**Background**
Our oceanographers follow plankton blooms and low-oxygen water for weeks at a time, and a ship cannot stay that long. They need a long-range autonomous underwater vehicle that two people can launch from a small boat or a ramp, with a wheeled cart to carry it.

**Goals**
- Travel 800 km on one charge at 0.7 m/s, with a top speed of 1 m/s.
- Work down to 300 m.
- Without thrust, hover in sea water of 1,021 to 1,027 kg/m³ and hold any pitch within 30° of level.
- Carry these bought instruments, each rated for 300 m: a downward Doppler log (114 mm across, 123 long), a fluorometer (63 by 130), and conductivity and oxygen sensors (50 across, up to 220 long).
- Report and fix its position by radio at the surface.
- Come up by itself if the main supply fails.
- Recharge within 10 hours without opening dry spaces.

**Constraints**
- Length over everything: 3 m. On its cart it passes a 900 mm doorway.
- Vehicle and cart together: 160 kg.
- Tow line at the nose and tag line at the tail: 300 N each. Each steering surface bears 15 N at full angle.
- Sea water; on deck, -5 to 50 °C.
- Two vehicles a year.
- Materials and bought parts, without instruments: €60,000 a vehicle.
- The maker is a small marine instrument builder. It has a general workshop and an electronics bench, and buys from the usual trade suppliers: foundries, moulders, printing services, sheet-metal and welding shops, composite laminators, profile and bar stockists, platers and circuit-board assemblers.

**Design reasoning**

## What 300 m and 800 km demand

At 300 m the sea presses with 3 MPa. 800 km at 0.7 m/s takes 317 hours. With a drag coefficient of 0.2 on a 305 mm body, drag is 3.7 N, or 2.6 W of useful work. At 45% overall efficiency that is 6 W. Instruments, computer and modem add 9 W if all run at once. The battery must therefore give about 15 W for 317 hours, close to 5 kWh.

54 catalogue lithium-ion packs of 14.4 V and 6.8 Ah hold 5.3 kWh. A custom pack would pack tighter, but two vehicles a year cannot pay for its design and transport tests.

## One dry hull between two flooded ends

| Choice | Taken | Rejected, and why |
|---|---|---|
| Body | dry middle of 890 mm, flooded nose and tail | all dry: 159 L needs 163 kg to submerge, over the limit before the cart is added |
| Tube | 6061, 9 mm wall | titanium: 7.6 mm for equal buckling, 40% heavier and dearer |
| Pitch trim | move the battery | pump liquid fore and aft: about 1.4 kg over 0.6 m, with two more tanks |
| Propeller drive | magnetic coupling | shaft seal: rubs and can leak for 317 hours |
| Steering | two actuators, each turning a pair of fins | one per fin: two more housings and sliding seals |
| Fairings | moulded HDPE | glass-epoxy: hand lay-up for each shell, and it sinks |

The tube buckles at about 10 MPa; a 6 mm wall would do so at 10 × (6/9)^2.5 = 3.6, too near 3. Hoop stress is highest where the seals' bores thin the wall to 7.5 mm: 3 × 152.5 / 7.5 = 61 MPa. Each domed cap carries two O-rings in a 290 mm bore. The sea pushes the caps home, so six M4 screws each need only hold them on deck and under tow, and against gas from a failing pack. Two relief valves in the rear cap open at 0.7 bar, when a cap pulls with 0.07 × 66,050 = 4.6 kN, or 770 N a screw. If a single valve stuck, the gas could only leave past a cap. Whether the two can pass the gas of a burning pack must still be worked out; if they can't, the cap needs a wider port.

## Trim without thrust

The whole battery, about 28 kg, slides ±30 mm on two rails. In a 110 kg vehicle that shifts the centre of gravity by 28 × 30 / 110 = 7.6 mm. With that centre 9 mm below the centre of buoyancy, the pitch reaches atan(7.6/9) = 40°. Along the slope the battery then pulls 28 × 9.81 × sin 40° = 177 N, against the drive's 300 N. The Tr12 x 2 screw locks itself, so holding costs no energy.

To hover across the density range, 107 L of displacement must change by 107 × 6 / 1,024 = 0.63 L. A 120 mm piston moving 77 mm gives 0.87 L of oil, which a pump sends to a bladder in the tail. At 3 MPa and 0.6 mL a turn the pump needs 0.29 N m before losses; its gear motor is rated 0.4.

## A propeller with no turning seal

A frameless motor drives one magnet ring. A second ring runs in the water, inside an acetal cup with a 4 mm wall: 3 × 15.5 / 4 = 12 MPa of hoop stress, and 17 MPa at most at its rounded corners. Its creep over weeks at depth is still to be tested. Acetal also has no eddy-current loss, which a metal cup would. The coupling slips at 1.25 N m, above the motor's 0.9 N m peak. The wet shaft runs in two acetal bushes.

## Four fins at one station

Both steering axes cross on the hull's centreline, so two straight shafts would collide there. Each pair of fins has two short stocks joined by a cranked yoke, and one yoke passes round the other. A 146 mm link joins each yoke to its actuator as a parallelogram.

At mean chord the fin's quarter-chord point lies about 1 mm from the stock's axis. If the lift strays by 20 mm, two fins need 2 × 15 × 0.02 = 0.6 N m; the worm gear motor gives 1.5. A stock carries 15 N × 96 mm = 1.4 N m at its bush, or 29 MPa.

The actuator shafts do have sliding O-rings. They turn only ±15°, at 3 rpm.

## Skins that grow

The HDPE tail is screwed on at the front and lengthens by about 0.13 mm/K at its tip. 30 K of warming adds 4 mm. The tip stops 8.8 mm short of the propeller, and the fins' bosses pass through 21 × 16 mm slots. In the nose, the ring behind the cap slides on four posts.

## Materials and processes for two a year

| Pieces | Material | Process, and what it asks |
|---|---|---|
| Nose barrel, tail fairing | HDPE | rotation-moulded closed, then routed; seats are cut, since the inside is not to size |
| Hull tube | 6061-T6 | sawn from drawn tube, bores and faces machined |
| End caps, thruster housings, reservoir | 6061-T6 | turned |
| Actuator housings, chassis rings, manifold | 6061-T6 | milled |
| Most frame plates, saddles, links | acetal | milled; steel sleeves take the tie rods' pull, under which acetal creeps |
| Battery trays | flame-retardant PC | milled, a pocket for each pack |
| Fins, mast, propeller, nose cap | PA12 | powder-printed, painted; no tools |
| Stocks, propeller shaft | titanium grade 2 | faced from bar, milled, ground |
| Bail, its plates | 316 | bent; laser-cut, rolled, welded |
| Cart | HDPE, 6063 profile | routed; sawn |

The cost aim settles the printed pieces, the aluminium hull and the catalogue packs. Only the two fairings need moulds of their own. Six zinc anodes protect the aluminium; their life in sea water still has to be worked out.

## Wires through the caps

Nose leads enter the front cap and tail leads the rear, through wet-mate connectors and, for the antennas, an underwater coaxial one. Inside, one multipole plug joins the front cap to the electronics shelf. The battery's leads hang in a slack loop clipped at both ends. Oil passes the rear cap through a union, with 6 mm braided hose on both sides.

## Charging in heat and cold

The packs take charge only between 0 and 45 °C. The chargers read each pack's thermistor and are set to stop outside that range. The 75 W lost in charging warm the hull's air by 15 K, so under a dry hull the packs would be too hot in air above about 30 °C. Full sun on the yellow paint adds 0.27 m² × 1,000 W/m² × 0.45 = 120 W, or 120 / (0.85 m² × 10 W/m²K) = 14 K, and lowers that limit to about 15 °C.

A white cotton cloth, tied over the hull to the holes in the cart's sides, and a perforated hose under it therefore go with the cart as loose kit, about 1 kg. In full sun and air of 50 °C the water must carry off 75 W from inside, about 150 W from the air and 80 W from the sun. At 5 L/min, or 333 W/K, it warms by 305 / 333 = 0.9 K. Of the 15 K, 75 / (0.85 m² × 10 W/m²K) = 9 K lie between a dry hull and the air, and the water takes these away. With sea water of 32 °C the air round the packs is then at about 32 + 1 + 6 = 39 °C. The mains supply stands in the dry; only its 48 V lead reaches the vehicle.

Packs below 0 °C must be warmed first. From -5 to 5 °C that takes 28 kg × 1 kJ/kgK × 10 K = 280 kJ, or 78 W for an hour before losses, and charging leaves 1.8 h for it. The heater's place in the trays, its supply and its thermal cut-out still have to be worked out.

## Building and opening it

1. Battery, shifter, pump and shelf are built on a chassis screwed to the rear cap.
2. The tube slides over them; the front cap is plugged in and pressed home.
3. The tail and nose frames stack on tie rods, with foam, instruments and thruster.
4. The fairings slide on; then release, drop weight, fins and propeller go on from outside.

A panel on the nose uncovers the power key, charging connector and vacuum port. The fins come off with one set screw each.

## Check against the brief

| Target | Verdict |
|---|---|
| 800 km at 0.7 m/s | to be tested; 16.7 W available before losses, 15 W estimated, but the seven boards' regulators can add 7 × 0.5 = 3.5 W: modem and homing transponder, 2 W each, must then be off for most of the way, and the losses in diodes and converters be added up |
| 1 m/s | to be tested; 7.5 N of drag needs 48% propeller efficiency at the motor's 0.5 N m and 300 rpm |
| 300 m | to be pressure-tested; the actuator head is only 4.5 mm thick over its motor plate, at up to 3 × 39.2² / (2 × 4.5²) = 114 MPa |
| Hover, 1,021 to 1,027 kg/m³ | to be tested; 0.87 L against 0.63 |
| Pitch 30° | to be tested; 40° at mid oil if the 9 mm holds, and a few degrees less at the density limits, where the bladder's oil upsets the trim |
| Instruments | met; all four, rated for 300 m, are mounted in the flooded nose, drawn at 114 × 123, 63 × 130 and 50 × up to 220 mm |
| Radio | to be tested; missed in the lightest water: the antennas stand 265 to 550 mm above the axis, but there the full bladder has only 0.45 - 0.31 = 0.14 L to lift the mast out, and baring all three takes 0.20 L: the piston needs a longer stroke and the bladder more room |
| Surfacing on supply failure | to be tested; a watchdog with its own battery burns the wire that holds a 1 kg weight, but losing it leaves only about 0.1 kg of lift with the bladder at its 80 mL minimum in the lightest water, so a heavier drop weight is needed, with the trim reset to suit |
| Recharge in 10 h | 367 Ah / 45 A = 8.2 h, to be tested, in air above about 30 °C, or 15 °C in full sun, with the wetted cloth over the hull; missed with packs below 0 °C, which must be warmed first: the trays need a heater with a thermal cut-out |
| 3 m | met, 2.68 m |
| 900 mm doorway | met, 792 mm with the castors turned outward |
| 160 kg | 146 kg estimated with the cloth and hose but without the heater; to be weighed with all three |
| Launch by two people | to be tested from a ramp, with the bladder full and the cart let in on a line, tail first, until the vehicle floats; missed from a small boat, where 110 kg is 55 kg a person: it needs a davit and slings round the hull, never the bail or eye, for 110 + 53 = 163 kg with the ends full of water, and the boat's stability must be checked with that load over its side |
| Tow line, 300 N | to be tested; 218 MPa at the bail's crown, which needs cold-drawn rod |
| Tag line, 300 N | to be tested; 300 N × 34 mm = 10 N m at the eye's foot, carried only while its bolt is tight, for which a tightening torque must be set |
| Fin, 15 N | met, 29 MPa in the stock against a yield of 275 MPa |
| -5 to 50 °C | to be tested for the dry electronics; the fairings' gaps allow for the growth; charging as above; in full sun a dry hull reaches 50 + 14 = 64 °C, over the usual 60 °C limit of lithium-ion packs, so the wetted cloth must lie on it even when it isn't charging |
| Two a year | met; two simple moulds |
| €60,000 | not costed; served by printing, catalogue packs and aluminium |

The cloth and its hose, the trays' heater, the davit and its slings aren't in the model that follows. The last three, the missing lift for surfacing and radio, and the relief valves' sum hold up its release, because without them the brief is missed or people could be hurt.

design.py (build123d, millimetres) builds the pieces and their assembly, and ends with product, the parts list, where each made piece names the folder of its shop programs. Its other words: bodies: what moves as one, the first standing still; joins: how the copies of a body hold; joints: a tree, each at 0 in the pose drawn; stops: copies that meet at the end of a range; loops: pins that close a linkage; couples: gears, screws, belts and cables; followers: pushed along until they touch; cables: drawn only; order: each copy with the way it comes from, and how far; show: about six seconds of the product at work; yearly: how many are made in a year; spec: the ratings, loads, sizes and flows of such a product; drives: what moves each axis; balances: it walks, flies, swims or balances; unit: two parts of one bought reducer or screw. Part 1 of 6:

FILE: design.py
"""Y runs aft from the nose tip, x to port, z up. Heights are given from the hull's axis.
Clock angles run from the top toward port. Tail stations are measured aft from the yellow hull."""

from functools import cache
from math import acos, asin, atan, atan2, cos, degrees, hypot, pi, radians, sin, sqrt, tan

from build123d import *


# ---- Threads and fits
PITCH = {2: 0.4, 2.5: 0.45, 3: 0.5, 4: 0.7, 5: 0.8, 6: 1, 8: 1.25, 10: 1.5, 12: 1.75}  # ISO 261 coarse
CLEAR = {2: 2.4, 2.5: 2.9, 3: 3.4, 4: 4.5, 5: 5.5, 6: 6.6, 8: 9}  # ISO 273 medium
SUNK_HEAD = 2.24  # ISO 10642 head, in thread diameters
RUN_OUT = 2.5  # pitches of drilled hole under a blind thread
LEAD_IN = 0.5
WASHER_T = 1.6  # ISO 7089, M6 and M8
PILOT_PLAY = 0.05  # off the diameter of a spigot
SHAFT_PRESS, RING_PRESS, RING_SLIP = 0.006, 0.01, 0.01  # a ball bearing's seats: k5 on the shaft, M7 in the housing, H7 where the outer ring slides
DRIVE_PIN_D, DRIVE_PIN_AT, DRIVE_SLOT_DEEP = 3, 2, 3.8  # a cross pin, captive in a slot in its hub's face
PORT_D, PORT_PITCH = 11.11, 1.27  # 7/16-20 UNF bulkhead connector port
PORT_SEAL = (11.7, 19, 2)  # 7/16 in bonded seal, under each fitting that has no face O-ring of its own
GLAND_DEEP, GLAND_WIDE = 1.6, 2.7  # groove for a 2 mm cord

# ---- Outline
AXIS_Z = 470  # hull's axis above the floor
R = 152.5
NOSE_L, HULL_L, TAIL_L = 790, 890, 915
TAIL_Y = NOSE_L + HULL_L
SKIN = 5
TAIL_STRAIGHT, TAIL_ARC = 55, 2780  # the afterbody is one tangent arc
FAIRING_SCREW_S = 42  # from each joint
FAIRING_CLOCK = [45 * k for k in range(8)]


def clock(r, angle):
    return r * sin(radians(angle)), r * cos(radians(angle))


def tail_radius(s, inset=0):
    return R - TAIL_ARC + sqrt((TAIL_ARC - inset) ** 2 - max(s - TAIL_STRAIGHT, 0) ** 2)


def tail_slope(s):
    return degrees(asin(max(s - TAIL_STRAIGHT, 0) / TAIL_ARC))


def pairs(x, *heights):
    return [(side * x, z) for z in heights for side in (1, -1)]


def circle_of(d, count, first=0):
    return [clock(d / 2, first + 360 * k / count) for k in range(count)]


# ---- Pressure hull
HULL_WALL = 9  # buckles at 10 MPa, against 3 MPa at 300 m, and leaves 1.5 a side to clean up the seals' bores
LIP_L, LIP_D = 16, 298  # the tube runs on under each fairing
TUBE_L = HULL_L + 2 * LIP_L
SEAL_BORE, SEAL_BORE_L, SEAL_LEAD = 290, 42, 1  # ground H8, 30 degree lead-in
MOUTH_D, MOUTH_L, MOUTH_LEAD = SEAL_BORE + 2 * SEAL_LEAD, 12, 0.6  # the O-rings pass the screws' holes untouched
PRY_W, PRY_DEEP, PRY_CLOCK = 16, 3, (0, 180)  # slots in the tube's ends, to lever a cap out
RETAIN_AT = 8  # retaining screws from the tube's end
RETAIN_CLOCK = [30 + 60 * k for k in range(6)]
CAP_SPIGOT_D, CAP_SPIGOT_L, CAP_BORE = 289.9, 40, 248  # f7
CAP_FLANGE_T, CAP_SKIRT_D, CAP_SHOULDER = 6, 296.4, 36
CAP_STEP_D, CAP_STEP_L = MOUTH_D - 0.1, MOUTH_L - 1
CAP_DOME_R, CAP_DOME_T, CAP_FACE, CAP_FACE_T = 180, 9, 70, 14
CAP_GROOVES, CAP_GROOVE_W, CAP_GROOVE_D, CAP_CORD = (-33.8, -22.8), 4.8, 284.4, 3.5  # AS568-276 rings, 279 x 3.53, stretched 2% on the root
CAP_PORT_R = 60  # leaves 26 between the plugs, for fingers
CAP_PORTS = [clock(CAP_PORT_R, a) for a in FAIRING_CLOCK] + [(0, 0)]
TIE_R, TIE_CLOCK = 131, (30, -30, 150, -150)  # the nose and tail frames stand on these
TIES = [clock(TIE_R, a) for a in TIE_CLOCK]
CHASSIS_BOLTS = [clock(133, a) for a in (60, -60, 150, -150)]
ANODE_AT = clock(136, 112)
CAP_THREADS = {"tie": 15, "chassis": 12, "anode": 12, "fairing": 13.5, "retain": 10.5}  # depths
REGISTER_D, REGISTER_L = LIP_D + 0.4, LIP_L + CAP_FLANGE_T + 0.5  # routed in each fairing's end
SKIRT_SEAT_D, SKIRT_SEAT_L = CAP_SKIRT_D + 0.2, LIP_L + CAP_SHOULDER + 1

# ---- Nose
NOSE_SEAM, NOSE_MOUTH = 40, 191
NOSE_CAP_RIM, NOSE_CAP_SPIGOT, NOSE_CAP_HOLLOW, NOSE_CAP_SEAT = 204.6, 4, 164, 36
NOSE_CAP_SCREWS = circle_of(180, 6)
TOP_HOLE_D, TOP_HOLE_RIM, TOP_HOLE_LEAN = 30, 34, 19.5  # on the hemisphere, forward of upright
VENT_D, VENT_Y = 5, 154
PANEL_W, PANEL_L, PANEL_CORNER, PANEL_GAP = 76, 223, 24, 0.3
NOSE_WINDOWS = {"log": (480, 120), "fluorometer": (330, 56)}  # station and diameter, underneath
NOSE_DRAINS, DRAIN_D = (190, 660), 12
BAIL_ROD, BAIL_CLOCK, BAIL_TIP_Y, BAIL_Y = 6.5, 30, -25, 185
BAIL_PLATE_W, BAIL_PLATE_L, BAIL_PLATE_T, BAIL_PLATE_CORNER = 48, 73, 3, 4
BAIL_SCREWS = [(dz, a) for dz in (-28, 0, 28) for a in (-6, 6)]  # along the plate, and clock angle
BAIL_X, BAIL_Z = clock(R + BAIL_PLATE_T + BAIL_ROD / 2, BAIL_CLOCK)
FLOAT = 3  # left between the frames and the fairings, whose insides are not moulded to size and which grow with heat
BAIL_BLOCK_W, BAIL_BLOCK_L, BAIL_BLOCK_T = 44, 68, 4
BAIL_BLOCK_R = R - SKIN - BAIL_BLOCK_T

# ---- Nose frame
BULKHEAD_T, BULKHEAD_D, FORE_BULKHEAD_D = 12, 2 * (R - SKIN - FLOAT), 2 * (BAIL_BLOCK_R - FLOAT)  # the bail's blocks pass over the fore one
SPACER_D, SPACER_WALL = 12, 1.5
BAYS = {"bow": 77, "bay": 324, "nose": 166, "tail": 155, "bladder": 255, "link": 86, "stern": 36, "eye": 16}  # between the faces
SPACERS = {name: gap - WASHER_T * {"bow": 2, "bay": 2, "eye": 0}.get(name, 1) for name, gap in BAYS.items()}  # a washer lies wherever the face is acetal
FRAME_SLEEVE, TAIL_SLEEVE, SLEEVE_PLAY = (CLEAR[8], 12), (CLEAR[6], 9), 0.1  # bore and diameter: they carry the tie rods' pull through the acetal, which would creep
NOSE_FRAME_Y = NOSE_L - LIP_L - CAP_SHOULDER
BULKHEAD_3_Y = NOSE_FRAME_Y - BAYS["nose"]  # aft faces
BULKHEAD_2_Y = BULKHEAD_3_Y - BULKHEAD_T - BAYS["bay"]
BULKHEAD_1_Y = BULKHEAD_2_Y - BULKHEAD_T - BAYS["bow"]
POST_L, POST_PIN_D, POST_PIN_L, POST_PLAY, POST_THREAD = 73, 8, 13, 0.2, 17
NOSE_RING_Y = BULKHEAD_1_Y - BULKHEAD_T - POST_L - FLOAT
NOSE_RING_D, NOSE_RING_BORE, NOSE_RING_CHAMFER = 212, 152, 2.9
NOSE_RING_TIES = [clock(86, a) for a in TIE_CLOCK]
NOSE_ROD_L = 626
DECK_W, DECK_T, DECK_Z = 270, 15, -12  # z of its underside
DECK_SCREWS, DECK_THREAD = pairs(118, DECK_Z + DECK_T / 2), 15
DECK_MID_Y = BULKHEAD_2_Y + BAYS["bay"] / 2
SENSOR_D, SENSOR_X, SENSOR_Y = 50, 92, 260  # conductivity and oxygen sensors
SENSOR_DROP = 30
SENSOR_Z = DECK_Z - SENSOR_DROP
CTD_L, OXYGEN_L = 220, 160
BARB_D, BARB_L, BARB_X, WATER_BORE = 6, 12, 10, 4  # sea water is pumped from an intake in the belly through both
INTAKE_Y, INTAKE_Z, INTAKE_WAY, INTAKE_THREAD = 161, -141, 20, (10, 1, 8)  # the thread's diameter, pitch and length
INTAKE_W, INTAKE_L, INTAKE_H, INTAKE_HOLDER_THREAD = 40, 26, 24, 10
INTAKE_SCREWS = pairs(14, -130)
SADDLE_T, SADDLE_W, SADDLE_PITCH, SADDLE_THREAD, SADDLE_STATIONS = 20, 78, 64, 12, (280, 390)
SADDLE_WALL, SADDLE_LUG_W, SADDLE_LUG_END, SADDLE_SLIT, SADDLE_SCREW_AT = 6, 26, -42, 3, -35.5
LOG_D, LOG_L, LOG_SCREWS = 114, 123, circle_of(90, 4, 45)
FLUORO_D, FLUORO_L, FLUORO_SCREWS, FLUORO_HOLE = 63, 130, pairs(22, 0), 24
COMPASS_D, COMPASS_L, COMPASS_Y, COMPASS_SCREWS, COMPASS_HOLE = 52, 60, 392, pairs(19, 0), 20  # 430 ahead of the battery at its foremost
HOMER_D, HOMER_L, HOMER_Z, HOMER_SCREWS = 90, 70, 12, circle_of(70, 3, 60)
LIGHT_D, LIGHT_L, LIGHT_Y, LIGHT_TOP = 26, 50, 104, 130
LIGHT_HOLDER_W, LIGHT_HOLDER_T, LIGHT_HOLDER_Z, LIGHT_HOLDER_THREAD = 40, 20, 90, 10
LIGHT_HOLDER_SCREWS = pairs(12, LIGHT_HOLDER_Z + LIGHT_HOLDER_T / 2)
BULKHEAD_WINDOWS = [((0, 22), 36), ((0, -55), 50), *((p, 44) for p in pairs(SENSOR_X, SENSOR_Z - 3)), ((0, 95), 70)]
FORE_BULKHEAD_WINDOWS = [((0, HOMER_Z), 26), ((0, 62), 18), ((0, -95), 50), *((p, 60) for p in pairs(95, 0))]
TRIM_D, TRIM_T, TRIMS, TRIM_STACKS = 70, 19, 2, pairs(98, 38)  # neutral and level in seawater, the centre of gravity 9 below that of buoyancy
FOAM_T, FOAM_D, FOAM_HOLE = SPACERS["bay"] / 4, BULKHEAD_D, 12.5
FOAM_FLOOR, FOAM_TUNNEL_W, FOAM_TUNNEL_H = DECK_Z + DECK_T + 1, 56, 38

# ---- Tail frame
TAIL_FRAME_S = LIP_L + CAP_SHOULDER
TAIL_BULKHEAD_S = TAIL_FRAME_S + BAYS["tail"] + BULKHEAD_T  # aft faces
SERVO_BULKHEAD_T, FIN_FRAME_T, STERN_PLATE_T = 15, 24, 8
SERVO_BULKHEAD_S = TAIL_BULKHEAD_S + BAYS["bladder"] + SERVO_BULKHEAD_T
FIN_FRAME_S = SERVO_BULKHEAD_S + BAYS["link"] + FIN_FRAME_T
STERN_PLATE_S = FIN_FRAME_S + BAYS["stern"] + STERN_PLATE_T
TAIL_BULKHEAD_D, SERVO_BULKHEAD_D, FIN_FRAME_D, STERN_PLATE_D = 279, 220.5, 181, 163
TAIL_TIES, TAIL_ROD_L = circle_of(150, 4, 45), 445
TAIL_BULKHEAD_WINDOWS = [*((p, 40) for p in pairs(92, -28)), *((p, 44) for p in pairs(98, 40)), ((0, 102), 50), ((0, TAIL_BULKHEAD_D / 2), 16)]
SERVO_WINDOW, SERVO_WINDOW_CORNER, SERVO_LIGHTENING = 88, 12, [((80, 0), 44), ((0, 68), 30)]
SERVO_ANODE_AT = (82, -38)
STERN_WINDOW, STERN_FLOODS, STERN_FLOOD_D = 64, circle_of(128, 4), 22
TAIL_FOAM_T, TAIL_FOAM_D, WIDE_FOAM_D, TAIL_FOAM_FLOOR, TAIL_FOAM_BORE = BAYS["bladder"] / 3, 225, 266, 34, 113
FOAM_RELIEF_D = 24  # for the tail frame's screws and their key
BLADDER_D, BLADDER_L, BLADDER_STEM = 80, 112, 12
CAGE_D, CAGE_L, CAGE_WALL, CAGE_LUG_T = 110, 155, 3, 5  # holds 1.28 L
CAGE_SCREWS = [clock(61, a) for a in (90, 180, 270)]
DROP_D, DROP_L, DROP_S, DROP_TOP, DROP_THREAD = 60, 45, 168, -98, 12
DROP_HOLDER_W, DROP_HOLDER_H, DROP_HOLDER_THREAD = 76, 64, 14
RELEASE_SOCKET_L, RELEASE_ROOM_D, RELEASE_ROOM_H, RELEASE_FLOOD_D = 18, 20, 10, 6  # a spent release is unscrewed from below, through the weight's window
DROP_ROOF = RELEASE_SOCKET_L + RELEASE_ROOM_H
DROP_HOLDER_SCREWS, DROP_PIN_HOLES, DROP_PIN_HOLE = pairs(30, -111), pairs(18, 0), (5, 6)

# ---- Tail fairing. It is screwed on at its front and grows aft, by 0.13 mm/K at its tip; the gaps allow for a skin from -10 to 65 C, moulded within 0.8
TAIL_SEAM = 1.5  # open seam behind the yellow hull
TAIL_END, TAIL_TIP_BORE = TAIL_L - 5, 30  # 8.8 short of the propeller, and 4 clear of the stern tube
GROWTH_SLOT, GROWTH_LEAD = (21, 16), 1  # round each fin's boss and the eye's spacer, with its middle this far forward of theirs
TAIL_VENT_S, TAIL_VENT_D = 64, 8  # lets the air out at the crown's highest place
TAIL_DRAINS, DROP_WINDOW = (300, 720), DROP_D + 8

# ---- Mast, beacon and eye
MAST_S, MAST_ROOT, MAST_TOP, MAST_CHORD, MAST_THICK, MAST_RAKE = 135, 181, 560, 76, 13, 18
MAST_SLOT_FROM, MAST_SLOT_L, MAST_SLOT_W, MAST_TONGUE, MAST_WIRE_AT, MAST_WIRE_WAY = 10, 34, 8, 40, 28, 5
MAST_SLOT_LEAD, MAST_VENT_D = (0.6, 2), 4  # the slot's lead-in, wide and long; powder and air leave at the tip, where the potting is cut flush
ANTENNA_SECTION, ANTENNA_L, ANTENNA_FROM, ANTENNA_PITCH = (7, 14), 90, 90, 105  # 1 thinner than the slot, to slide in
ANTENNA_BOND = 0.15  # the blade is potted lying on its side, so they settle on one wall
ANTENNA_SWITCH_FROM, ANTENNA_SWITCH_L = 48, 26
SPAR_D, SPAR_L, SPAR_AT, SPAR_FOOT, SPAR_HOLE, MAST_TONGUE_L = 8, 400, 42, 26, 8.3, 26
FOOT_ROWS = [(88, 4, 153), (102, 16, 162), (118, 24, 173), (138, 29, 184), (175, 31, 187), (212, 31, 182), (250, 30, 172), (290, 29, 167),
             (334, 28, 163), (390, 23, 152), (440, 14, 135), (467, 4, 123)]  # station, half width, crown
FOOT_SCREWS, FOOT_SEAT = (112, 385), 6
MAST_CABLE_D = 22  # passes the antenna cable's plug
BEACON_D, BEACON_L, BEACON_S, BEACON_LIFT, BEACON_NECK_D, BEACON_NECK_L = 24, 88, 285, 14, 10, 28
EYE_S, EYE_FLAT, EYE_SHANK, EYE_THREAD = SERVO_BULKHEAD_S - SERVO_BULKHEAD_T / 2, 108, 30, 16

# ---- Fins and their linkage
FIN_S = FIN_FRAME_S - FIN_FRAME_T / 2  # the stocks
FIN_ROOT, FIN_TIP, FIN_ROOT_CHORD, FIN_TIP_CHORD, FIN_TRAIL, FIN_THICK = 100, 290, 95, 42, 52, 0.15
FIN_GAP = 3  # over the skin, which rises 1.6 there when it is hot
FIN_RANGE, FIN_STOP = 15, 20
STOCK_D, STOCK_FLAT, STOCK_IN, STOCK_OUT, STOCK_KEY_L = 7.95, 3.4, 37, 165, 30
STOCK_NOTCH, STOCK_NOTCH_L = 2.9, 8  # a flat with a shoulder at each end, which a slack set screw still catches
KEY_WAY, KEY_HOLE = 8, 5.5  # in the fairing and in the fin frame
STOCK_BAR, BUSH_BORE, BUSH_D, BUSH_L, BUSH_FLANGE_D, BUSH_FLANGE_T, BUSH_PRESS = 8, 8.1, 12, 36, 16, 2, 0.09
FIN_WINDOW, FIN_WINDOW_CORNER, FIN_BOSS_D = 104, 16, 11
CRANK_R, CRANK_LEAN = 32, 35  # lean from athwartships
WEB_T, WEB_HUB_D, WEB_END_D, WEB_BORE = 14, 20, 16, 8
WEB_SEAT_D, WEB_SEAT_DEEP, END_PLAY = 12.5, 2.5, 0.2  # each web rides on its bush's nose, so the yoke stays in line with the stocks out
BUSH_SEAT = STOCK_IN + WEB_T - WEB_SEAT_DEEP + END_PLAY + BUSH_L  # the flanges' seats from the hull's axis
CRANK_PIN_D, CRANK_PIN_END_D = 9.9, 7.95
LINK_T, LINK_W, LINK_BORES = 5, 16, (5.1, 10)

# ---- Fin actuators: x aft, z inboard from the gear motor's face
CASE_FROM, CASE_TO, CASE_W, CASE_H, CASE_CORNER = -92, 33, 61, 42, 6
ROOM_FROM, ROOM_TO, ROOM_W, ROOM_H, ROOM_CORNER = -78, 17.5, 34, 33, 5.5
SEAL_FROM, SEAL_TO, SEAL_W, SEAL_CORNER = -83.5, 25, 45, 8  # middle of the cord
CASE_SCREWS, CASE_THREAD = [(x, y) for x in (-76, -29, 18) for y in (-27, 27)], 9
CASE_MOUNTS, CASE_MOUNT_Z, CASE_MOUNT_THREAD, CASE_PORT_Z = (-22, 22), -22, 11.5, -18
CASE_ANODE_AT, ANODE_THREAD = (21, -30), 12
MOTOR_PLATE_FROM, MOTOR_PLATE_TO, MOTOR_PLATE_W, MOTOR_PLATE_T, MOTOR_PLATE_CORNER, MOTOR_PLATE_BORE = -37, 21.5, 39, 3.5, 4, 11
WORM_SCREWS = [(x, y) for x in (-25, 8) for y in (-9, 9)]
HEAD_T, HEAD_BOSS_D, HEAD_BOSS_H, HEAD_ROOM_D, HEAD_SEAT_Z, HEAD_RELIEF_D, HEAD_RELIEF_H = 8, 40, 32, 20.2, 16, 13, 1.5
SMALL_BEARING = (8, 16, 5)  # 688
OUTPUT_HUB_D, OUTPUT_FROM, OUTPUT_HUB_TOP, OUTPUT_SCREW_Z, OUTPUT_D, OUTPUT_SOCKET = 16, 4, 13.5, 9, 7.96, 10.5
OUTPUT_GROOVES, OUTPUT_GROOVE_W, OUTPUT_GROOVE_D = (24, 28), 2, 5.6
SHIM, E_CLIP, E_CLIP_PLAY = (8, 10, 0.5), (6, 12, 0.7), 0.05  # DIN 6799: the sea's 151 N on the shaft goes through clip, shim, bearing and retainer into the motor plate
E_CLIP_Z = HEAD_SEAT_Z + SMALL_BEARING[2] + SHIM[2]
RETAINER_D, RETAINER_BORE, RETAINER_LIP, RETAINER_KEY_D = 20, 17, (13.5, 2), 5  # the lip's bore and thickness
RETAINER_L = HEAD_SEAT_Z - MOTOR_PLATE_T
CRANK_T, CRANK_W = 10, 16
CRANK_Z = HEAD_BOSS_H + WASHER_T + END_PLAY
STOP_R, STOP_D, STOP_L, STOP_DEEP = 16, 4, 14, 8
STOP_ANGLE = FIN_STOP + degrees(asin((CRANK_W + STOP_D) / 2 / STOP_R))
CRANK_ANGLES = (270 - CRANK_LEAN, 90 - CRANK_LEAN)  # rudder, elevator
STOP_HOLES = [(STOP_R * cos(radians(a + k * STOP_ANGLE)), STOP_R * sin(radians(a + k * STOP_ANGLE))) for a in CRANK_ANGLES for k in (-1, 1)]
SERVO_OUT = 64  # gear motor's face from the hull's axis
SERVO_S = SERVO_BULKHEAD_S - SERVO_BULKHEAD_T - CASE_TO
LINK_L = FIN_S - SERVO_S
SERVO_MOUNTS = [(y, CASE_MOUNT_Z - SERVO_OUT) for y in CASE_MOUNTS] + [(CASE_MOUNT_Z - SERVO_OUT, y) for y in CASE_MOUNTS]
ANGLE_BOARD_FROM, ANGLE_BOARD_TO, ANGLE_BOARD_W, ANGLE_BOARD_SCREWS, ANGLE_BOARD_THREAD = -28, 14, 30, [(-13, -10.5), (9.5, 10.5)], 4.8

# ---- Thruster: z aft from the stern plate
THRUSTER_FLANGE_D, THRUSTER_FLANGE_T, THRUSTER_SCREWS = 92, 10, circle_of(82, 4)
LID_SPIGOT_L, LID_GROOVE_AT, LID_PORT, LID_ANODE_AT = 12, 14, (13, -13), (-15, -15)
BEARING = (8, 22, 7)  # 608
BEARING_SEAT, SLIP_SEAT, BEARING_RELIEF, BEARING_SHOULDER = BEARING[1] - RING_PRESS, BEARING[1] + RING_SLIP, 19, 12
WAVE_D, WAVE_BORE, WAVE_T, WAVE_H, WAVES = 21.6, 17.8, 0.3, 1.2, 3  # 2.06 high when free: it takes up the lengths' scatter and preloads both bearings with 30 N
CAN_D, CAN_L, STATOR_BORE, STATOR_SEAT, WINDING_BORE, CAN_WEB_AT, CAN_WEB_T, COUPLING_BORE = 72, 136, 60.05, 44, 58, 51, 11, 54
CUP_SCREWS, CUP_THREAD = circle_of(63, 4, 45), 12.5
DRY_SHAFT_Z, DRY_SPAN, DRY_ROTOR_AT, DRY_ROTOR_L, DRY_ROTOR_D, DRY_COLLAR_D = 15, 39, 27, 14, 32.97, 36
DRY_END_D, DRY_END_L, DRY_THREAD = 7.97, 17, 8.2
BELL_D, BELL_L, BELL_HUB_D, BELL_HUB_L, BELL_FLOOR, BELL_BORE, BELL_SOCKET, BELL_PIN_L, BELL_SLOT_PLAY = 50, 61, 18, 10, 20, 40, 15, 12, 0.1
BELL_Z = DRY_SHAFT_Z + 2 * BEARING[2] + DRY_SPAN + DRY_END_L - BELL_SOCKET
OUTER_MAGNET, INNER_MAGNET = (44, 36, 25), (26, 18, 25)
MAGNET_Z = BELL_Z + BELL_L - OUTER_MAGNET[2]
CUP_Z, CUP_D, CUP_BORE, CUP_END_T, CUP_SPIGOT_L, CUP_FLANGE_T = 92, 35, 27, 8, 10, 6
CUP_END_R, CUP_FOOT_R = 6, 4  # 17 MPa at most, at 300 m
CUP_SEAT_Z = THRUSTER_FLANGE_T + CAN_L
WET_HUB_D, WET_FLOOR, WET_FLOOR_HOLE = 24, 3, 5  # the shaft seats on the hub's floor
WET_COLLAR_L = 12  # leaves the shaft 2.4 of end play, of which soaked and warm acetal and the printed propeller take 1.4 at most; the magnets centre it
STERN_TUBE_D, STERN_FLANGE_T, STERN_SPIGOT_L, STERN_WATER_AT, STERN_WATER_D = 22, 8, 4.8, 60, 4
STERN_TUBE_Z = CUP_SEAT_Z + CUP_FLANGE_T
STERN_TUBE_L = TAIL_L - STERN_PLATE_S - STERN_TUBE_Z
PROP_SHAFT_L, PROP_PIN_L, PROP_THREAD = 196, 22, 14

# ---- Propeller
PROP_S, HUB_D, HUB_L, HUB_TIP_D, HUB_WEB = TAIL_L + BUSH_FLANGE_T + WASHER_T + 0.2, 32, 55, 10, 8
PROP_PITCH, BLADE_AT = 260, 20
BLADE_ROWS = [(8, 0, 22, 6), (25, 1, 25, 5.5), (45, 5, 31, 5), (68, 13, 34, 4.2), (90, 24, 30, 3.4), (110, 35, 22, 2.6), (121, 42, 14, 2), (127, 46, 7, 1.5)]  # radius, skew, chord, thickness
PROP_SOCKET = MAGNET_Z + WET_FLOOR + PROP_SHAFT_L - (PROP_S - STERN_PLATE_S)

# ---- Chassis and battery
RING_D, RING_T, RING_TOP, RING_THREAD = 282, 10, 98, 9
RUNNER_CLOCK, RUNNER_R, RUNNER_THREAD = (65, -65, 143, -143), R - HULL_WALL - 0.1, 13  # nylon screws, set to the drawn bore, on which the chassis slides in
AFT_RING_Y = TAIL_Y + LIP_L - CAP_SPIGOT_L  # aft faces
STAY_D, STAY_L, RAIL_SPAN, RAIL_D, RAIL_SEAT_D, RAIL_SEAT, RAIL_THREAD = 16, 254, 556, 15.8, 15.9, 2, 19
MID_RING_Y = AFT_RING_Y - RING_T - STAY_L
FRONT_RING_Y = MID_RING_Y - RING_T - RAIL_SPAN
RAILS = pairs(106, -58)
SHIFT, BUFFER_H, BUFFERS = 30, 3, pairs(88, 62)
PACK_L, PACK_H, PACK_T, PACK_CORNER, PACK_PLAY = 150, 77, 22.5, 3.5, 0.3  # the room for a 4S2P smart pack, which is this much thinner and lower
PACK_PITCH, PACK_END_PLAY = 24, 0.5  # each pack has a pocket of its own; spacer tubes take the rods' pull
PACK_ROWS, PACK_LAYERS = ((11, 8.5), (7, -70)), 3  # packs in a row, and its height
PAD_W, PAD_T, PAD_SQUEEZE, PAD_AT = 10, 2, 0.6, 29  # foam tape above each row's middle, which keeps the packs on their headers
TRAY_D, TRAY_TOP, TRAY_T, TRAY_POCKET = RING_D, 94, 16, 4
TRAY_PITCH = PACK_L + TRAY_T - 2 * TRAY_POCKET
TRAY_SPACER = (7, 12, TRAY_PITCH - TRAY_T)  # bore, diameter, length
TRAY_Y = MID_RING_Y - RING_T - SHIFT - BUFFER_H  # aft face of the aft tray
PACK_CONTACTS = [((k - (count - 1) / 2) * PACK_PITCH, z) for count, z in PACK_ROWS for k in range(count)]
HEADER, BLADE, BLADES, BLADE_PITCH = (7, 26, 2), (5, 0.8, 7), 5, 5  # the smart pack's five-blade header: its base and one blade
BLADE_SLOT, PIN_SLOT = (8, BLADE[1], 8), (28, 10)  # in a pack's end, whose spring contacts close on the blades; in the tray, for the header's pins
STRIP_W, STRIP_END, RISER_W, RISER_X, RISER_TOP, BACKPLANE_CORNER = 42, 10.5, 18, PACK_PITCH, 78, 4
BACKPLANE_SEAT, BACKPLANE_PLAY = 8, 0.5
BACKPLANE_SCREWS = [p for (count, z), gaps in zip(PACK_ROWS, ((1.5, 4.5), (2.5,))) for gap in gaps for p in pairs(gap * PACK_PITCH, z)]
BACKPLANE_PLUGS = {"out": 56, "charge": 64, "signals": 72.5}  # heights on the riser
PLUG_RELIEF = ((RISER_X, (BACKPLANE_PLUGS["out"] + BACKPLANE_PLUGS["charge"]) / 2), 13, 18, 4.5)  # in the tray, for the power sockets' pins
BATTERY_TIES, BATTERY_ROD_L, TIE_WINDOW = pairs(104, 68) + pairs(92, -88), 506, 16
SLIDER_BORE, SLIDER_D, SLIDER_FLANGE_D = 16, 18, 24
CHARGER_AT, CHARGER_SIZE, CHARGER_SCREWS = (53, 72), (24, 40, 120), [(0, 11), (0, -11)]
DUCT_H, DUCT_FROM, DUCT_FINS, DUCT_WALL = 15, 14, 10, 1.2  # a fan draws 1.5 L/s through the fins and blows it at the hull's wall: 20 W warm a charger by 20 K
CHARGER_MOUNTS = [(CHARGER_AT[0] + x, CHARGER_AT[1] + z) for x, z in CHARGER_SCREWS]
BATTERY_WAY = ((-34, 58), 14)
CLIP_BORE, CLIP_W, CLIP_T, CLIP_REACH = 13, 10, 1.2, 14  # a P-clip at each end of the battery's slack loop
LEAD_Z, TRAY_CLIP_X, TRAY_CLIP_LIFT = 83, -22, 20  # the height of the chargers' terminals
TRAY_CLIP_AT = (TRAY_CLIP_X, LEAD_Z - CLIP_REACH)
SCREW_Z, SCREW_D, SCREW_LEAD, SCREW_L = 70, 12, 2, 100
NUT_D, NUT_FLANGE_D, NUT_FLANGE_T, NUT_SCREWS = 22, 40, 5, circle_of(31, 4, 45)
SWITCH_AT, SWITCH_NOTCH, SWITCH_PITCH, SWITCH_INSET, SWITCH_THREAD = (-52, 86), 32, 9.5, 7, 6.5
FRONT_WINDOWS = [((0, -14), 150, 172, 12)]  # middle, width, height, corner
MID_WINDOWS = [*((p, 42, 132, 8) for p in pairs(53, 6)), ((0, -98), 130, 44, 12), *((p, 40, 70, 12) for p in pairs(106, 2))]
AFT_WINDOWS = [*((p, 44, 76, 12) for p in pairs(95, 4)), ((0, 79), 130, 20, 8)]
WIRE_SENSOR, WIRE_SENSOR_SCREWS, WIRE_SENSOR_Z, WIRE_EXIT, WIRE_HOLE, WIRE_THREAD = (30, 30, 16), pairs(10, -8), 27, 8, 6, 6

# ---- Gear motor drives of the shifter and the pump
DRIVE_D, DRIVE_L, DRIVE_PILOT_D, DRIVE_PILOT_L, DRIVE_SCREWS = 54, 20, 30, 2, circle_of(45, 4, 45)
LANTERN_D, LANTERN_L, LANTERN_FLANGE_T, LANTERN_END_T, LANTERN_KEY_D = 36, 38, 5, 4, 6
GEAR_BOSS_D, GEAR_SCREWS, GEAR_SHAFT_D, GEAR_FLAT = 16, circle_of(22, 4, 45), 6, 2.5
SLEEVE_Z, SLEEVE_D, SLEEVE_L, SLEEVE_SCREWS = 29.5, 15, 24, (5.5, 18.5)
DRIVE_SHAFT_END = 41

# ---- Buoyancy engine
TANK_Z, TANK_BORE, TANK_D, TANK_FLANGE_D, TANK_FLANGE_T, TANK_FLOOR, TANK_SCREWS = -64, 120, 126, 150, 8, 10, circle_of(138, 4, 45)
PISTON_L, PISTON_PLAY, PISTON_WALL, PISTON_CROWN, PISTON_GROOVE_AT = 40, 0.4, 8, 12, 30
OIL_IN, OIL_OUT = 37, 40  # piston's travel to 80 mL and to 955 mL in the bladder
OIL_STOP = OIL_IN + 10  # the bladder is empty 3 before this stop, so the sea's pressure never comes on the reservoir
TANK_DEPTH = PISTON_L + OIL_STOP + OIL_OUT
OIL_PORT_D, OIL_PORT_PITCH, OIL_PORT_THREAD = 8, 1, 9
MANIFOLD_L, MANIFOLD_W, MANIFOLD_T, PUMP_Z = 120, 52, 40, 38
GALLERY_D, GALLERIES = 6, (15, 31)  # pressure and suction, under the cartridges' face
PUMP_CAVITY, VALVE_CAVITY, VALVE_THREAD, VALVE_X = ((14, 21), (10, 35)), ((11, 21), (8, 35)), (12, 1, 10), 43
PUMP_GLANDS, VALVE_GLANDS, NOSE_GLAND_DEEP, NOSE_GLAND_WIDE = (5, 24.5), (None, 24.5), 1.2, 2  # a 1.5 mm cord on each step of a cartridge's nose, this far down
VALVE_SEAL_D, VALVE_SEAL_DEEP = 16, 1.15  # and one under each valve's hexagon
MANIFOLD_SCREWS, MANIFOLD_THREAD, PUMP_THREAD = pairs(50, 18, -18), 11.5, 11.5

# ---- Electronics
SHELF_W, SHELF_T = 190, 3
SHELF_L = AFT_RING_Y - FRONT_RING_Y + RING_T
SHELF_MID_Y = AFT_RING_Y - SHELF_L / 2
SHELF_SCREW_X = 84
SHELF_WINDOWS = [((0, 1570), 36, 70, 8), ((-45, 1418), 70, 34, 8)]
LOOP_Y, LOOP_X, SHELF_CLIP_X, SHELF_CLIP_LIFT = 1284, -84, -32, 5  # where the battery's leads leave the shelf, and how far their loop reaches
GROMMET_AT, GROMMET_HOLE, GROMMET_BORE, GROMMET_D, GROMMET_LIP = (-63, LOOP_Y - 1), 40, 32, 46, 2
BOARD_L, BOARD_W, BOARD_T, BOARD_CORNER, BOARD_LIFT, BOARD_X = 110, 56, 1.6, 3, 6, 54
BOARD_HOLES = [(x, y) for x in (-51, 51) for y in (-24, 24)]
BOARDS = {"Load board": [(-1, 930), (-1, 1050), (1, 1080)], "Power board": [(-1, 1170)], "Motor board": [(1, 1320), (1, 1450)], "Release board": [(-1, 1500)]}  # side and station
SOCKET_H, SOCKET_DEEP, SOCKET_PITCH, SOCKETS = 3.5, 8, 2.5, {  # along the inner edge of each board
    "Power board": {"battery": -38, "thruster": -20, "motors": -3, "loads": 13.5, "computer": 27.5, "key": 40},
    "Load board": {"in": -38, "on": -23, 1: -2, 2: 17, 3: 36},
    "Motor board": {"in": -38, "on": -20.5, "valve": -7, 1: 9, 2: 32},
    "Release board": {"in": -30, "key": -12, "cells": 4, "wire": 30},
}
MODULES = {"Main computer": (1, 960, 90, 15), "Radio modem": (1, 1200, 80, 14), "Thruster controller": (1, 1580, 70, 16), "Release battery": (-1, 1605, 56, 17)}  # side, station, length, height
MODULE_W, MODULE_LUG = 46, 5
HARNESS_W, HARNESS_H, HARNESS_PITCH, HARNESS_L, HARNESS_LUG_AT = 67, 15.4, 61.1, 24, 17  # D-sub of shell size DD, on the shelf's front edge
HOOD_W, HOOD_L, HOOD_FLANGE_T, HARNESS_THREAD = 52, 30, 4, 8
PROBE_W, PROBE_H, PROBE_T, PROBE_INSET = 20, 10, 1.2, 6.5  # a leak probe at each end of the bilge, its middle this far above the foot of the front ring and of the reservoir's flange

# ---- Cart
CART_Y, CART_L, CART_W = 860, 756, 694
CART_MID_Y = CART_Y + CART_L / 2
FRAME_Z, PROFILE = -205, 40  # underside of the frame; slot 8 profile
SLOT_W, SLOT_LIP, SLOT_ROOM, SLOT_DEEP, PROFILE_BORE = 8, 4.5, 14, 12.2, 6.8
SIDE_T, SIDE_SHOULDER, SIDE_TOP, SIDE_TOP_L, SIDE_CORNER = 25, 108, 368, 242, 20
CART_EDGE = 4  # the sides and cradles are rounded over on both faces
SIDE_HOLES = [*((p, 230) for p in pairs(143, 135)), *((p, 150) for p in pairs(225, -70))]
HANDLE_Z, HANDLE_L, HANDLE_H = 310, 180, 48
ARCH_W, ARCH_TOP, ARCH_FOOT, ARCH_CORNER = 240, -5, -160, 30
CRADLE_T, CRADLE_TOP, CRADLE_CORNER, CRADLE_HOLES, CRADLE_HOLE_D = 20, -8, 20, pairs(243, -105), 112
SIDE_SCREW_ZS, SIDE_THREAD = (-45, -172), 22
SIDE_SCREWS = pairs((CART_W - SIDE_T) / 2, *SIDE_SCREW_ZS)
CRADLE_SCREWS = pairs(268, FRAME_Z + PROFILE / 2) + pairs(163, FRAME_Z + PROFILE / 2)
LIMITER_D, LIMITER_FLANGE_D, LIMITER_FLANGE_T, LIMITER_SEATS = 11.9, 15, 2, (12, 15.5)  # sleeves under the cradles' screws
LINER_T, LINER_HALF, LINER_CLOCK, LINER_SINK, LINER_THREAD = 5, 82, (-40, 40), 0.4, 13
LINER_L = CART_L + 2 * CRADLE_T
FRAME_X = CART_W / 2 - SIDE_T  # outside of the frame
CROSS_L, BRACE_LEG = 2 * (FRAME_X - PROFILE), 100
GUSSET, GUSSET_T, GUSSET_CUT = 170, 10, 50
GUSSET_SCREWS = [(20, 62), (20, 150), (150, 20), (90, 90)]  # in from the frame's corner
CASTOR_AT, CASTOR_PLATE, CASTOR_BOLTS = 66, (130, 130, 4), pairs(54, 54, -54)
CASTOR_H = AXIS_Z + FRAME_Z - GUSSET_T
WHEEL_D, WHEEL_W, RIM_D, CASTOR_TRAIL, CASTOR_HUB, CASTOR_AXLE, FORK_T, RACE_D, RACE_H = 200, 74, 96, 40, 82, 12, 4, 80, 14
CASTOR_TURNS = (240, 270, 270, 270)
STRAP_Y, STRAP_W, STRAP_T = 1222, 20, 1.5

# ---- Directions
UP, DOWN, AFT, FORE, PORT, STARBOARD = (0, 0, 1), (0, 0, -1), (0, 1, 0), (0, -1, 0), (1, 0, 0), (-1, 0, 0)
FLIP = Rot(180, 0, 0)
RISING, SINKING = (Align.CENTER, Align.CENTER, Align.MIN), (Align.CENTER, Align.CENTER, Align.MAX)


# ---- Features that many pieces share
def facing(point, way, across=None):
    return Location(Plane(point, x_dir=across, z_dir=way))


def spoke(r, z, angle):
    """On a cylinder about Z, looking outward."""
    return facing((*clock(r, angle), z), (*clock(1, angle), 0), UP)


def on_tail(s, angle=0):
    """On the tail's skin, looking out along its normal; X points aft."""
    return spoke(tail_radius(s), s, angle) * Rot(0, tail_slope(s), 0)


def on_face(points, z=0, way=UP):
    return [facing((x, y, z), way, PORT) for x, y in points]


def half_section(*corners):
    """A turned outline from (radius, z) corners; a third number chamfers the corner."""
    points = []
    for k, (r, z, *cut) in enumerate(corners):
        here = Vector(r, z)
        others = (corners[k - 1], corners[(k + 1) % len(corners)])
        points += [here + (Vector(*o[:2]) - here).normalized() * cut[0] for o in others] if cut else [here]
    with BuildSketch(Plane.XZ) as sketch:
        with BuildLine():
            Polyline(*points, close=True)
        make_face()
    return sketch.sketch


def hexagon(across_flats, z=0):
    with BuildSketch(Plane.XY.offset(z)) as sketch:
        RegularPolygon(across_flats / 2, 6, major_radius=False)
    return sketch.sketch


def drilled(d, depth, above=0):
    with Locations((0, 0, above)):
        Cylinder(d / 2, depth + above, align=SINKING, mode=Mode.SUBTRACT)


def tapped(d, depth, pitch=None):
    pitch = pitch or PITCH[d]
    drilled(d, depth)
    drilled(d - pitch, depth + RUN_OUT * pitch)


def countersunk(d, depth, above=0):
    head = SUNK_HEAD * d
    drilled(CLEAR[d], depth)
    Cone(d / 2, head / 2, (head - d) / 2, align=SINKING, mode=Mode.SUBTRACT)
    if above:
        drilled(head, 0, above)


def led_in(d, top=0):
    """An O-ring's 30 degree way into a bore that starts this far down."""
    with Locations((0, 0, -top)):
        Cone(d / 2, d / 2 + LEAD_IN, LEAD_IN / tan(radians(30)), align=SINKING, mode=Mode.SUBTRACT)


def rims(part, d, z):
    """The round edges of this diameter at this height."""
    return part.edges().filter_by(GeomType.CIRCLE).filter_by(lambda e: abs(2 * e.radius - d) < 0.01 and abs(e.arc_center.Z - z) < 0.01)


def face_edges(part):
    """Of a plate's two faces."""
    levels = part.edges().group_by(Axis.Z)
    return levels[0] + levels[-1]


def round_windows(windows):
    for middle, d in windows:
        with Locations(middle):
            Circle(d / 2, mode=Mode.SUBTRACT)


def long_windows(windows):
    for middle, wide, high, corner in windows:
        with Locations(middle):
            RectangleRounded(wide, high, corner, mode=Mode.SUBTRACT)


def holes(points, d):
    round_windows([(p, d) for p in points])


def span(start, end, wide, corner, mode=Mode.ADD):
    with Locations(((start + end) / 2, 0)):
        RectangleRounded(end - start, wide, corner, mode=mode)


def cut_beyond(level, way):
    """Takes off a sketch what lies above (1) or below (-1) a height."""
    with Locations((0, level + way * R)):
        Rectangle(4 * R, 2 * R, mode=Mode.SUBTRACT)


def shaft_flat(at, start, length):
    with Locations((at, 0, start)):
        Box(at, 4 * at, length, align=(Align.MIN, Align.CENTER, Align.MIN), mode=Mode.SUBTRACT)


def drive_slot(pin_length, play):
    """In a hub's face at z = 0, for a cross pin along X."""
    with BuildSketch() as sketch:
        RectangleRounded(pin_length + DRIVE_PIN_D, DRIVE_PIN_D + play, DRIVE_PIN_D / 2)
    return sketch.sketch


def foil(plane, chord, thick, edge=1.0):
    """A NACA four-digit section, nose at the origin, with a blunt trailing edge."""
    stations = [(1 - cos(pi * k / 10)) / 2 for k in range(1, 11)]
    side = [(chord * x, 5 * thick * (0.2969 * sqrt(x) - 0.126 * x - 0.3516 * x**2 + 0.2843 * x**3 - 0.1036 * x**4) + edge / 2 * x**2) for x in stations]
    with BuildSketch(plane) as sketch:
        with BuildLine():
            Spline(*side[::-1], (0, 0), *[(x, -y) for x, y in side])
            Line((chord, -side[-1][1]), side[-1])
        make_face()
    return sketch.sketch


# ==== Pressure hull
@cache
def make_hull_tube():
    bore, seal, mouth, lip = R - HULL_WALL, SEAL_BORE / 2, MOUTH_D / 2, LIP_D / 2
    ramp = 1 / tan(radians(30))
    end = [(bore, SEAL_BORE_L + (seal - bore) * ramp), (seal, SEAL_BORE_L), (seal, MOUTH_L + SEAL_LEAD * ramp), (mouth, MOUTH_L), (mouth, MOUTH_LEAD * ramp), (mouth + MOUTH_LEAD, 0),
           (lip, 0), (lip, LIP_L), (R, LIP_L)]
    with BuildPart() as tube:
        revolve(half_section(*end, *[(r, TUBE_L - z) for r, z in end[::-1]]), Axis.Z)
        with Locations(*[spoke(lip, z, a) for z in (RETAIN_AT, TUBE_L - RETAIN_AT) for a in RETAIN_CLOCK]):
            countersunk(4, HULL_WALL)
        with Locations(*[spoke(lip, z, a) for z in (0, TUBE_L) for a in PRY_CLOCK]):
            Box(2 * PRY_DEEP, PRY_W, 2 * HULL_WALL, mode=Mode.SUBTRACT)
    return tube.part


@cache
def make_end_cap():
    """z = 0 is the flange that bears on the tube's end; the dome points to +z."""
    bore, spigot, step, inner = CAP_BORE / 2, CAP_SPIGOT_D / 2, CAP_STEP_D / 2, CAP_DOME_R - CAP_DOME_T
    centre, ceiling = CAP_SHOULDER - sqrt(CAP_DOME_R**2 - bore**2), CAP_FACE - CAP_FACE_T
    crown, vault = (sqrt(CAP_DOME_R**2 - (CAP_FACE - centre) ** 2), CAP_FACE), (sqrt(inner**2 - (ceiling - centre) ** 2), ceiling)
    spring = (bore, centre + sqrt(inner**2 - bore**2))
    with BuildPart() as cap:
        with BuildSketch(Plane.XZ):
            with BuildLine():
                Polyline(spring, (bore, 1 - CAP_SPIGOT_L), (bore + 1, -CAP_SPIGOT_L), (spigot - 0.8, -CAP_SPIGOT_L), (spigot, 3 - CAP_SPIGOT_L), (spigot, -CAP_STEP_L),
                         (step, SEAL_LEAD - CAP_STEP_L), (step, 0), (LIP_D / 2, 0), (LIP_D / 2, CAP_FLANGE_T),
                         (CAP_SKIRT_D / 2, CAP_FLANGE_T), (CAP_SKIRT_D / 2, CAP_SHOULDER - 1), (CAP_SKIRT_D / 2 - 1, CAP_SHOULDER), (bore, CAP_SHOULDER))
                RadiusArc((bore, CAP_SHOULDER), crown, -CAP_DOME_R)
                Polyline(crown, (0, CAP_FACE), (0, ceiling), vault)
                RadiusArc(vault, spring, inner)
            make_face()
            with Locations(*[(CAP_GROOVE_D / 2, z) for z in CAP_GROOVES]):
                Rectangle(CAP_GROOVE_W, CAP_GROOVE_W, align=Align.MIN, mode=Mode.SUBTRACT)
        revolve(axis=Axis.Z)
        with Locations(*on_face(CAP_PORTS, CAP_FACE)):
            drilled(PORT_D, CAP_FACE_T)
        with Locations(*on_face(TIES, CAP_SHOULDER)):
            tapped(8, CAP_THREADS["tie"])
        with Locations(*on_face([ANODE_AT], CAP_SHOULDER)):
            tapped(6, CAP_THREADS["anode"])
        with Locations(*on_face(CHASSIS_BOLTS, -CAP_SPIGOT_L, DOWN)):
            tapped(6, CAP_THREADS["chassis"])
        with Locations(*[spoke(CAP_SKIRT_D / 2, FAIRING_SCREW_S - LIP_L, a) for a in FAIRING_CLOCK]):
            tapped(5, CAP_THREADS["fairing"])
        with Locations(*[spoke(step, -RETAIN_AT, a) for a in RETAIN_CLOCK]):
            tapped(4, CAP_THREADS["retain"])
    return cap.part


# ==== Nose
def nose_section(inset, length):
    """Half section of the nose's solid body, taken in by inset."""
    with BuildSketch(Plane.XZ) as sketch:
        with BuildLine():
            RadiusArc((0, inset), (R - inset, R), inset - R)
            Polyline((R - inset, R), (R - inset, length), (0, length), (0, inset))
        make_face()
    return sketch.sketch


def panel_outline(gap):
    with BuildSketch(Plane((0, R + SKIN, 0), PORT, FORE)) as sketch:
        with Locations((0, NOSE_L)):
            RectangleRounded(PANEL_W + 2 * gap, 2 * (PANEL_L + gap), PANEL_CORNER + gap)
    return sketch.sketch


TOP_HOLE = Pos(0, 0, R) * Rot(-90 - TOP_HOLE_LEAN, 0, 0) * Pos(0, 0, R)
BAIL_HOLES = [spoke(R, BAIL_Y + dz, side * BAIL_CLOCK + a) for side in (1, -1) for dz, a in BAIL_SCREWS]
NOSE_SCREWS = [spoke(R, NOSE_L - FAIRING_SCREW_S, a) for a in FAIRING_CLOCK]  # the first holds the panel


@cache
def make_nose_barrel():
    with BuildPart() as barrel:
        revolve(nose_section(0, NOSE_L), Axis.Z)
        revolve(nose_section(SKIN, NOSE_L), Axis.Z, mode=Mode.SUBTRACT)
        split(bisect_by=Plane.XY.offset(NOSE_SEAM), keep=Keep.TOP)
        with Locations(facing((0, 0, NOSE_SEAM), DOWN)):
            drilled(NOSE_MOUTH, SKIN)
        with Locations((0, 0, NOSE_L)):
            drilled(REGISTER_D, REGISTER_L)
            drilled(SKIRT_SEAT_D, SKIRT_SEAT_L)
        extrude(panel_outline(PANEL_GAP), 4 * SKIN, mode=Mode.SUBTRACT)
        with Locations(TOP_HOLE):
            drilled(TOP_HOLE_D, 2 * SKIN)
            Cone(TOP_HOLE_D / 2, TOP_HOLE_RIM / 2, (TOP_HOLE_RIM - TOP_HOLE_D) / 2, align=SINKING, mode=Mode.SUBTRACT)
        with Locations(spoke(R, VENT_Y, 0)):
            drilled(VENT_D, 2 * SKIN)
        with Locations(*BAIL_HOLES):
            drilled(CLEAR[3], 2 * SKIN)
        with Locations(*NOSE_SCREWS[1:]):
            countersunk(5, 2 * SKIN)
        for y, d in [*NOSE_WINDOWS.values(), (INTAKE_Y, INTAKE_WAY), *((y, DRAIN_D) for y in NOSE_DRAINS)]:
            with Locations(spoke(R, y, 180)):
                drilled(d, 5 * SKIN)
    return barrel.part


@cache
def make_nose_cap():
    back = NOSE_SEAM + NOSE_CAP_SPIGOT
    with BuildPart() as cap:
        revolve(nose_section(0, NOSE_L), Axis.Z)
        revolve(half_section((0, -1), (NOSE_CAP_RIM / 2, -1), (NOSE_CAP_RIM / 2, NOSE_SEAM), (NOSE_MOUTH / 2 - 0.3, NOSE_SEAM), (NOSE_MOUTH / 2 - 0.3, back, 1), (0, back)), Axis.Z, mode=Mode.INTERSECT)
        with BuildPart(mode=Mode.SUBTRACT):
            revolve(nose_section(SKIN, NOSE_L), Axis.Z)
            Cylinder(NOSE_CAP_HOLLOW / 2, R, align=RISING, mode=Mode.INTERSECT)
        with Locations(*on_face(NOSE_CAP_SCREWS, NOSE_CAP_SEAT, DOWN)):
            drilled(CLEAR[4], back)
            drilled(7.6, 0, back)
    return cap.part

@cache
def make_top_panel():
    """It lies on the aft nose bulkhead and on the end cap's skirt."""
    with BuildPart() as panel:
        revolve(half_section((BULKHEAD_D / 2, R), (R, R), (R, NOSE_L), (BULKHEAD_D / 2, NOSE_L)), Axis.Z)
        with Locations((0, 0, NOSE_L)):
            drilled(REGISTER_D, REGISTER_L)
            drilled(CAP_SKIRT_D, SKIRT_SEAT_L)
        extrude(panel_outline(0), 4 * SKIN, mode=Mode.INTERSECT)
        with Locations(NOSE_SCREWS[0]):
            countersunk(5, 2 * SKIN)
    return panel.part


BAIL_LEG = BAIL_Y - BAIL_TIP_Y - BAIL_X


@cache
def make_bail():
    with BuildPart() as bail:
        with BuildLine() as path:
            Line((BAIL_X, 0), (BAIL_X, -BAIL_LEG))
            ThreePointArc((BAIL_X, -BAIL_LEG), (0, -BAIL_LEG - BAIL_X), (-BAIL_X, -BAIL_LEG))
            Line((-BAIL_X, -BAIL_LEG), (-BAIL_X, 0))
        with BuildSketch(Plane((BAIL_X, 0, 0), z_dir=FORE)):
            Circle(BAIL_ROD / 2)
        sweep(path=path.line)
        chamfer(bail.edges().group_by(Axis.Y)[-1], LEAD_IN)
    return bail.part


BAIL_PLATE_ARC = degrees(BAIL_PLATE_W / (R + BAIL_PLATE_T / 2))
BAIL_PLATE_HOLES = [Pos(0, -R) * spoke(R + BAIL_PLATE_T, dz, a) for dz, a in BAIL_SCREWS]


def rolled_section(inner, thick, arc):
    """A strip rolled about Z, over the top by arc degrees, with the middle of its hollow face on the origin."""
    with BuildSketch() as sketch:
        with Locations((0, -inner)):
            Circle(inner + thick)
            Circle(inner, mode=Mode.SUBTRACT)
            Polygon((0, 0), *[clock(2 * inner, arc * k / 4) for k in (2, 1, 0, -1, -2)], align=None, mode=Mode.INTERSECT)
    return sketch.sketch


@cache
def make_bail_plate():
    with BuildPart() as plate:
        extrude(rolled_section(R, BAIL_PLATE_T, BAIL_PLATE_ARC), BAIL_PLATE_L / 2, both=True)
        fillet(plate.edges().sort_by(SortBy.LENGTH)[:4], BAIL_PLATE_CORNER)
        with Locations(*BAIL_PLATE_HOLES):
            countersunk(3, 2 * BAIL_PLATE_T)
    return plate.part


BAIL_BLOCK_ARC = degrees(BAIL_BLOCK_W / (BAIL_BLOCK_R + BAIL_BLOCK_T / 2))
BAIL_BLOCK_HOLES = [Pos(0, -BAIL_BLOCK_R) * spoke(R - SKIN, dz, a) for dz, a in BAIL_SCREWS]


@cache
def make_bail_block():
    """A nut plate of the bail's own steel. It is screwed to the barrel on the bench, and comes off with it."""
    with BuildPart() as block:
        extrude(rolled_section(BAIL_BLOCK_R, BAIL_BLOCK_T, BAIL_BLOCK_ARC), BAIL_BLOCK_L / 2, both=True)
        fillet(block.edges().sort_by(SortBy.LENGTH)[:4], BAIL_PLATE_CORNER)
        with Locations(*BAIL_BLOCK_HOLES):
            drilled(3, 2 * BAIL_BLOCK_T)
    return block.part


@cache
def make_spacer(name):
    with BuildPart() as spacer:
        with BuildSketch():
            Circle(SPACER_D / 2)
            holes([(0, 0)], SPACER_D - 2 * SPACER_WALL)
        extrude(amount=SPACERS[name])
    return spacer.part


def make_frame_sleeve():
    return make_ring(*FRAME_SLEEVE, BULKHEAD_T)


@cache
def make_ring_post():
    """z = 0 is its shoulder on the fore bulkhead."""
    spigot, body, pin, tip = TAIL_SLEEVE[1] / 2, SPACER_D / 2, POST_PIN_D / 2, POST_L + POST_PIN_L
    with BuildPart() as post:
        revolve(half_section((0, -BULKHEAD_T), (spigot, -BULKHEAD_T, 0.3), (spigot, 0), (body, 0), (body, POST_L), (pin, POST_L), (pin, tip, LEAD_IN), (0, tip)), Axis.Z)
        with Locations(facing((0, 0, -BULKHEAD_T), DOWN)):
            tapped(6, POST_THREAD)
    return post.part


@cache
def make_nose_ring():
    """The nose cap's screws draw its chamfer into the barrel's mouth; it slides on its posts as the barrel grows."""
    with BuildPart() as ring:
        with BuildSketch():
            Circle(NOSE_RING_D / 2)
            holes([(0, 0)], NOSE_RING_BORE)
            holes(NOSE_RING_TIES, POST_PIN_D + POST_PLAY)
            holes(NOSE_CAP_SCREWS, 4)
        extrude(amount=BULKHEAD_T)
        chamfer(rims(ring, NOSE_RING_D, BULKHEAD_T), NOSE_RING_CHAMFER)
    return ring.part


HOMER_MOUNTS = [(x, HOMER_Z + z) for x, z in HOMER_SCREWS]


@cache
def make_fore_bulkhead():
    with BuildPart() as bulkhead:
        with BuildSketch():
            Circle(FORE_BULKHEAD_D / 2)
            round_windows(FORE_BULKHEAD_WINDOWS)
            holes(TIES, FRAME_SLEEVE[1] + SLEEVE_PLAY)
            holes(NOSE_RING_TIES, TAIL_SLEEVE[1] + SLEEVE_PLAY)
            holes(HOMER_MOUNTS, CLEAR[5])
            holes(LIGHT_HOLDER_SCREWS + INTAKE_SCREWS, CLEAR[4])
        extrude(amount=BULKHEAD_T)
    return bulkhead.part


@cache
def make_nose_bulkhead():
    with BuildPart() as bulkhead:
        with BuildSketch():
            Circle(BULKHEAD_D / 2)
            round_windows(BULKHEAD_WINDOWS)
            holes(TIES, FRAME_SLEEVE[1] + SLEEVE_PLAY)
            holes(DECK_SCREWS, CLEAR[5])
            holes(TRIM_STACKS, 6)
        extrude(amount=BULKHEAD_T)
    return bulkhead.part


SADDLES = [(side * SENSOR_X, y) for side in (1, -1) for y in SADDLE_STATIONS]
FLUORO_AT, LOG_AT, COMPASS_AT = ((0, y - DECK_MID_Y) for y in (NOSE_WINDOWS["fluorometer"][0], NOSE_WINDOWS["log"][0], COMPASS_Y))
DECK_HOLES = [*((x, middle[1] + y) for middle, screws in ((LOG_AT, LOG_SCREWS), (FLUORO_AT, FLUORO_SCREWS), (COMPASS_AT, COMPASS_SCREWS)) for x, y in screws),
              *((x + side * SADDLE_PITCH / 2, y - DECK_MID_Y) for x, y in SADDLES for side in (1, -1))]
DECK_END_HOLES = [facing((x, end * BAYS["bay"] / 2, z - DECK_Z), (0, end, 0)) for end in (1, -1) for x, z in DECK_SCREWS]


@cache
def make_sensor_deck():
    with BuildPart() as deck:
        with BuildSketch():
            RectangleRounded(DECK_W, BAYS["bay"], 3)
            round_windows([(FLUORO_AT, FLUORO_HOLE), (COMPASS_AT, COMPASS_HOLE)])
        extrude(amount=DECK_T)
        with Locations(*on_face(DECK_HOLES, DECK_T)):
            countersunk(5, DECK_T)
        with Locations(*DECK_END_HOLES):
            tapped(5, DECK_THREAD)
    return deck.part


SADDLE_HOLES = [facing((side * SADDLE_PITCH / 2, SENSOR_DROP, SADDLE_T / 2), AFT) for side in (1, -1)]
SADDLE_CLAMP = facing((SADDLE_LUG_W / 2, SADDLE_SCREW_AT, SADDLE_T / 2), PORT)
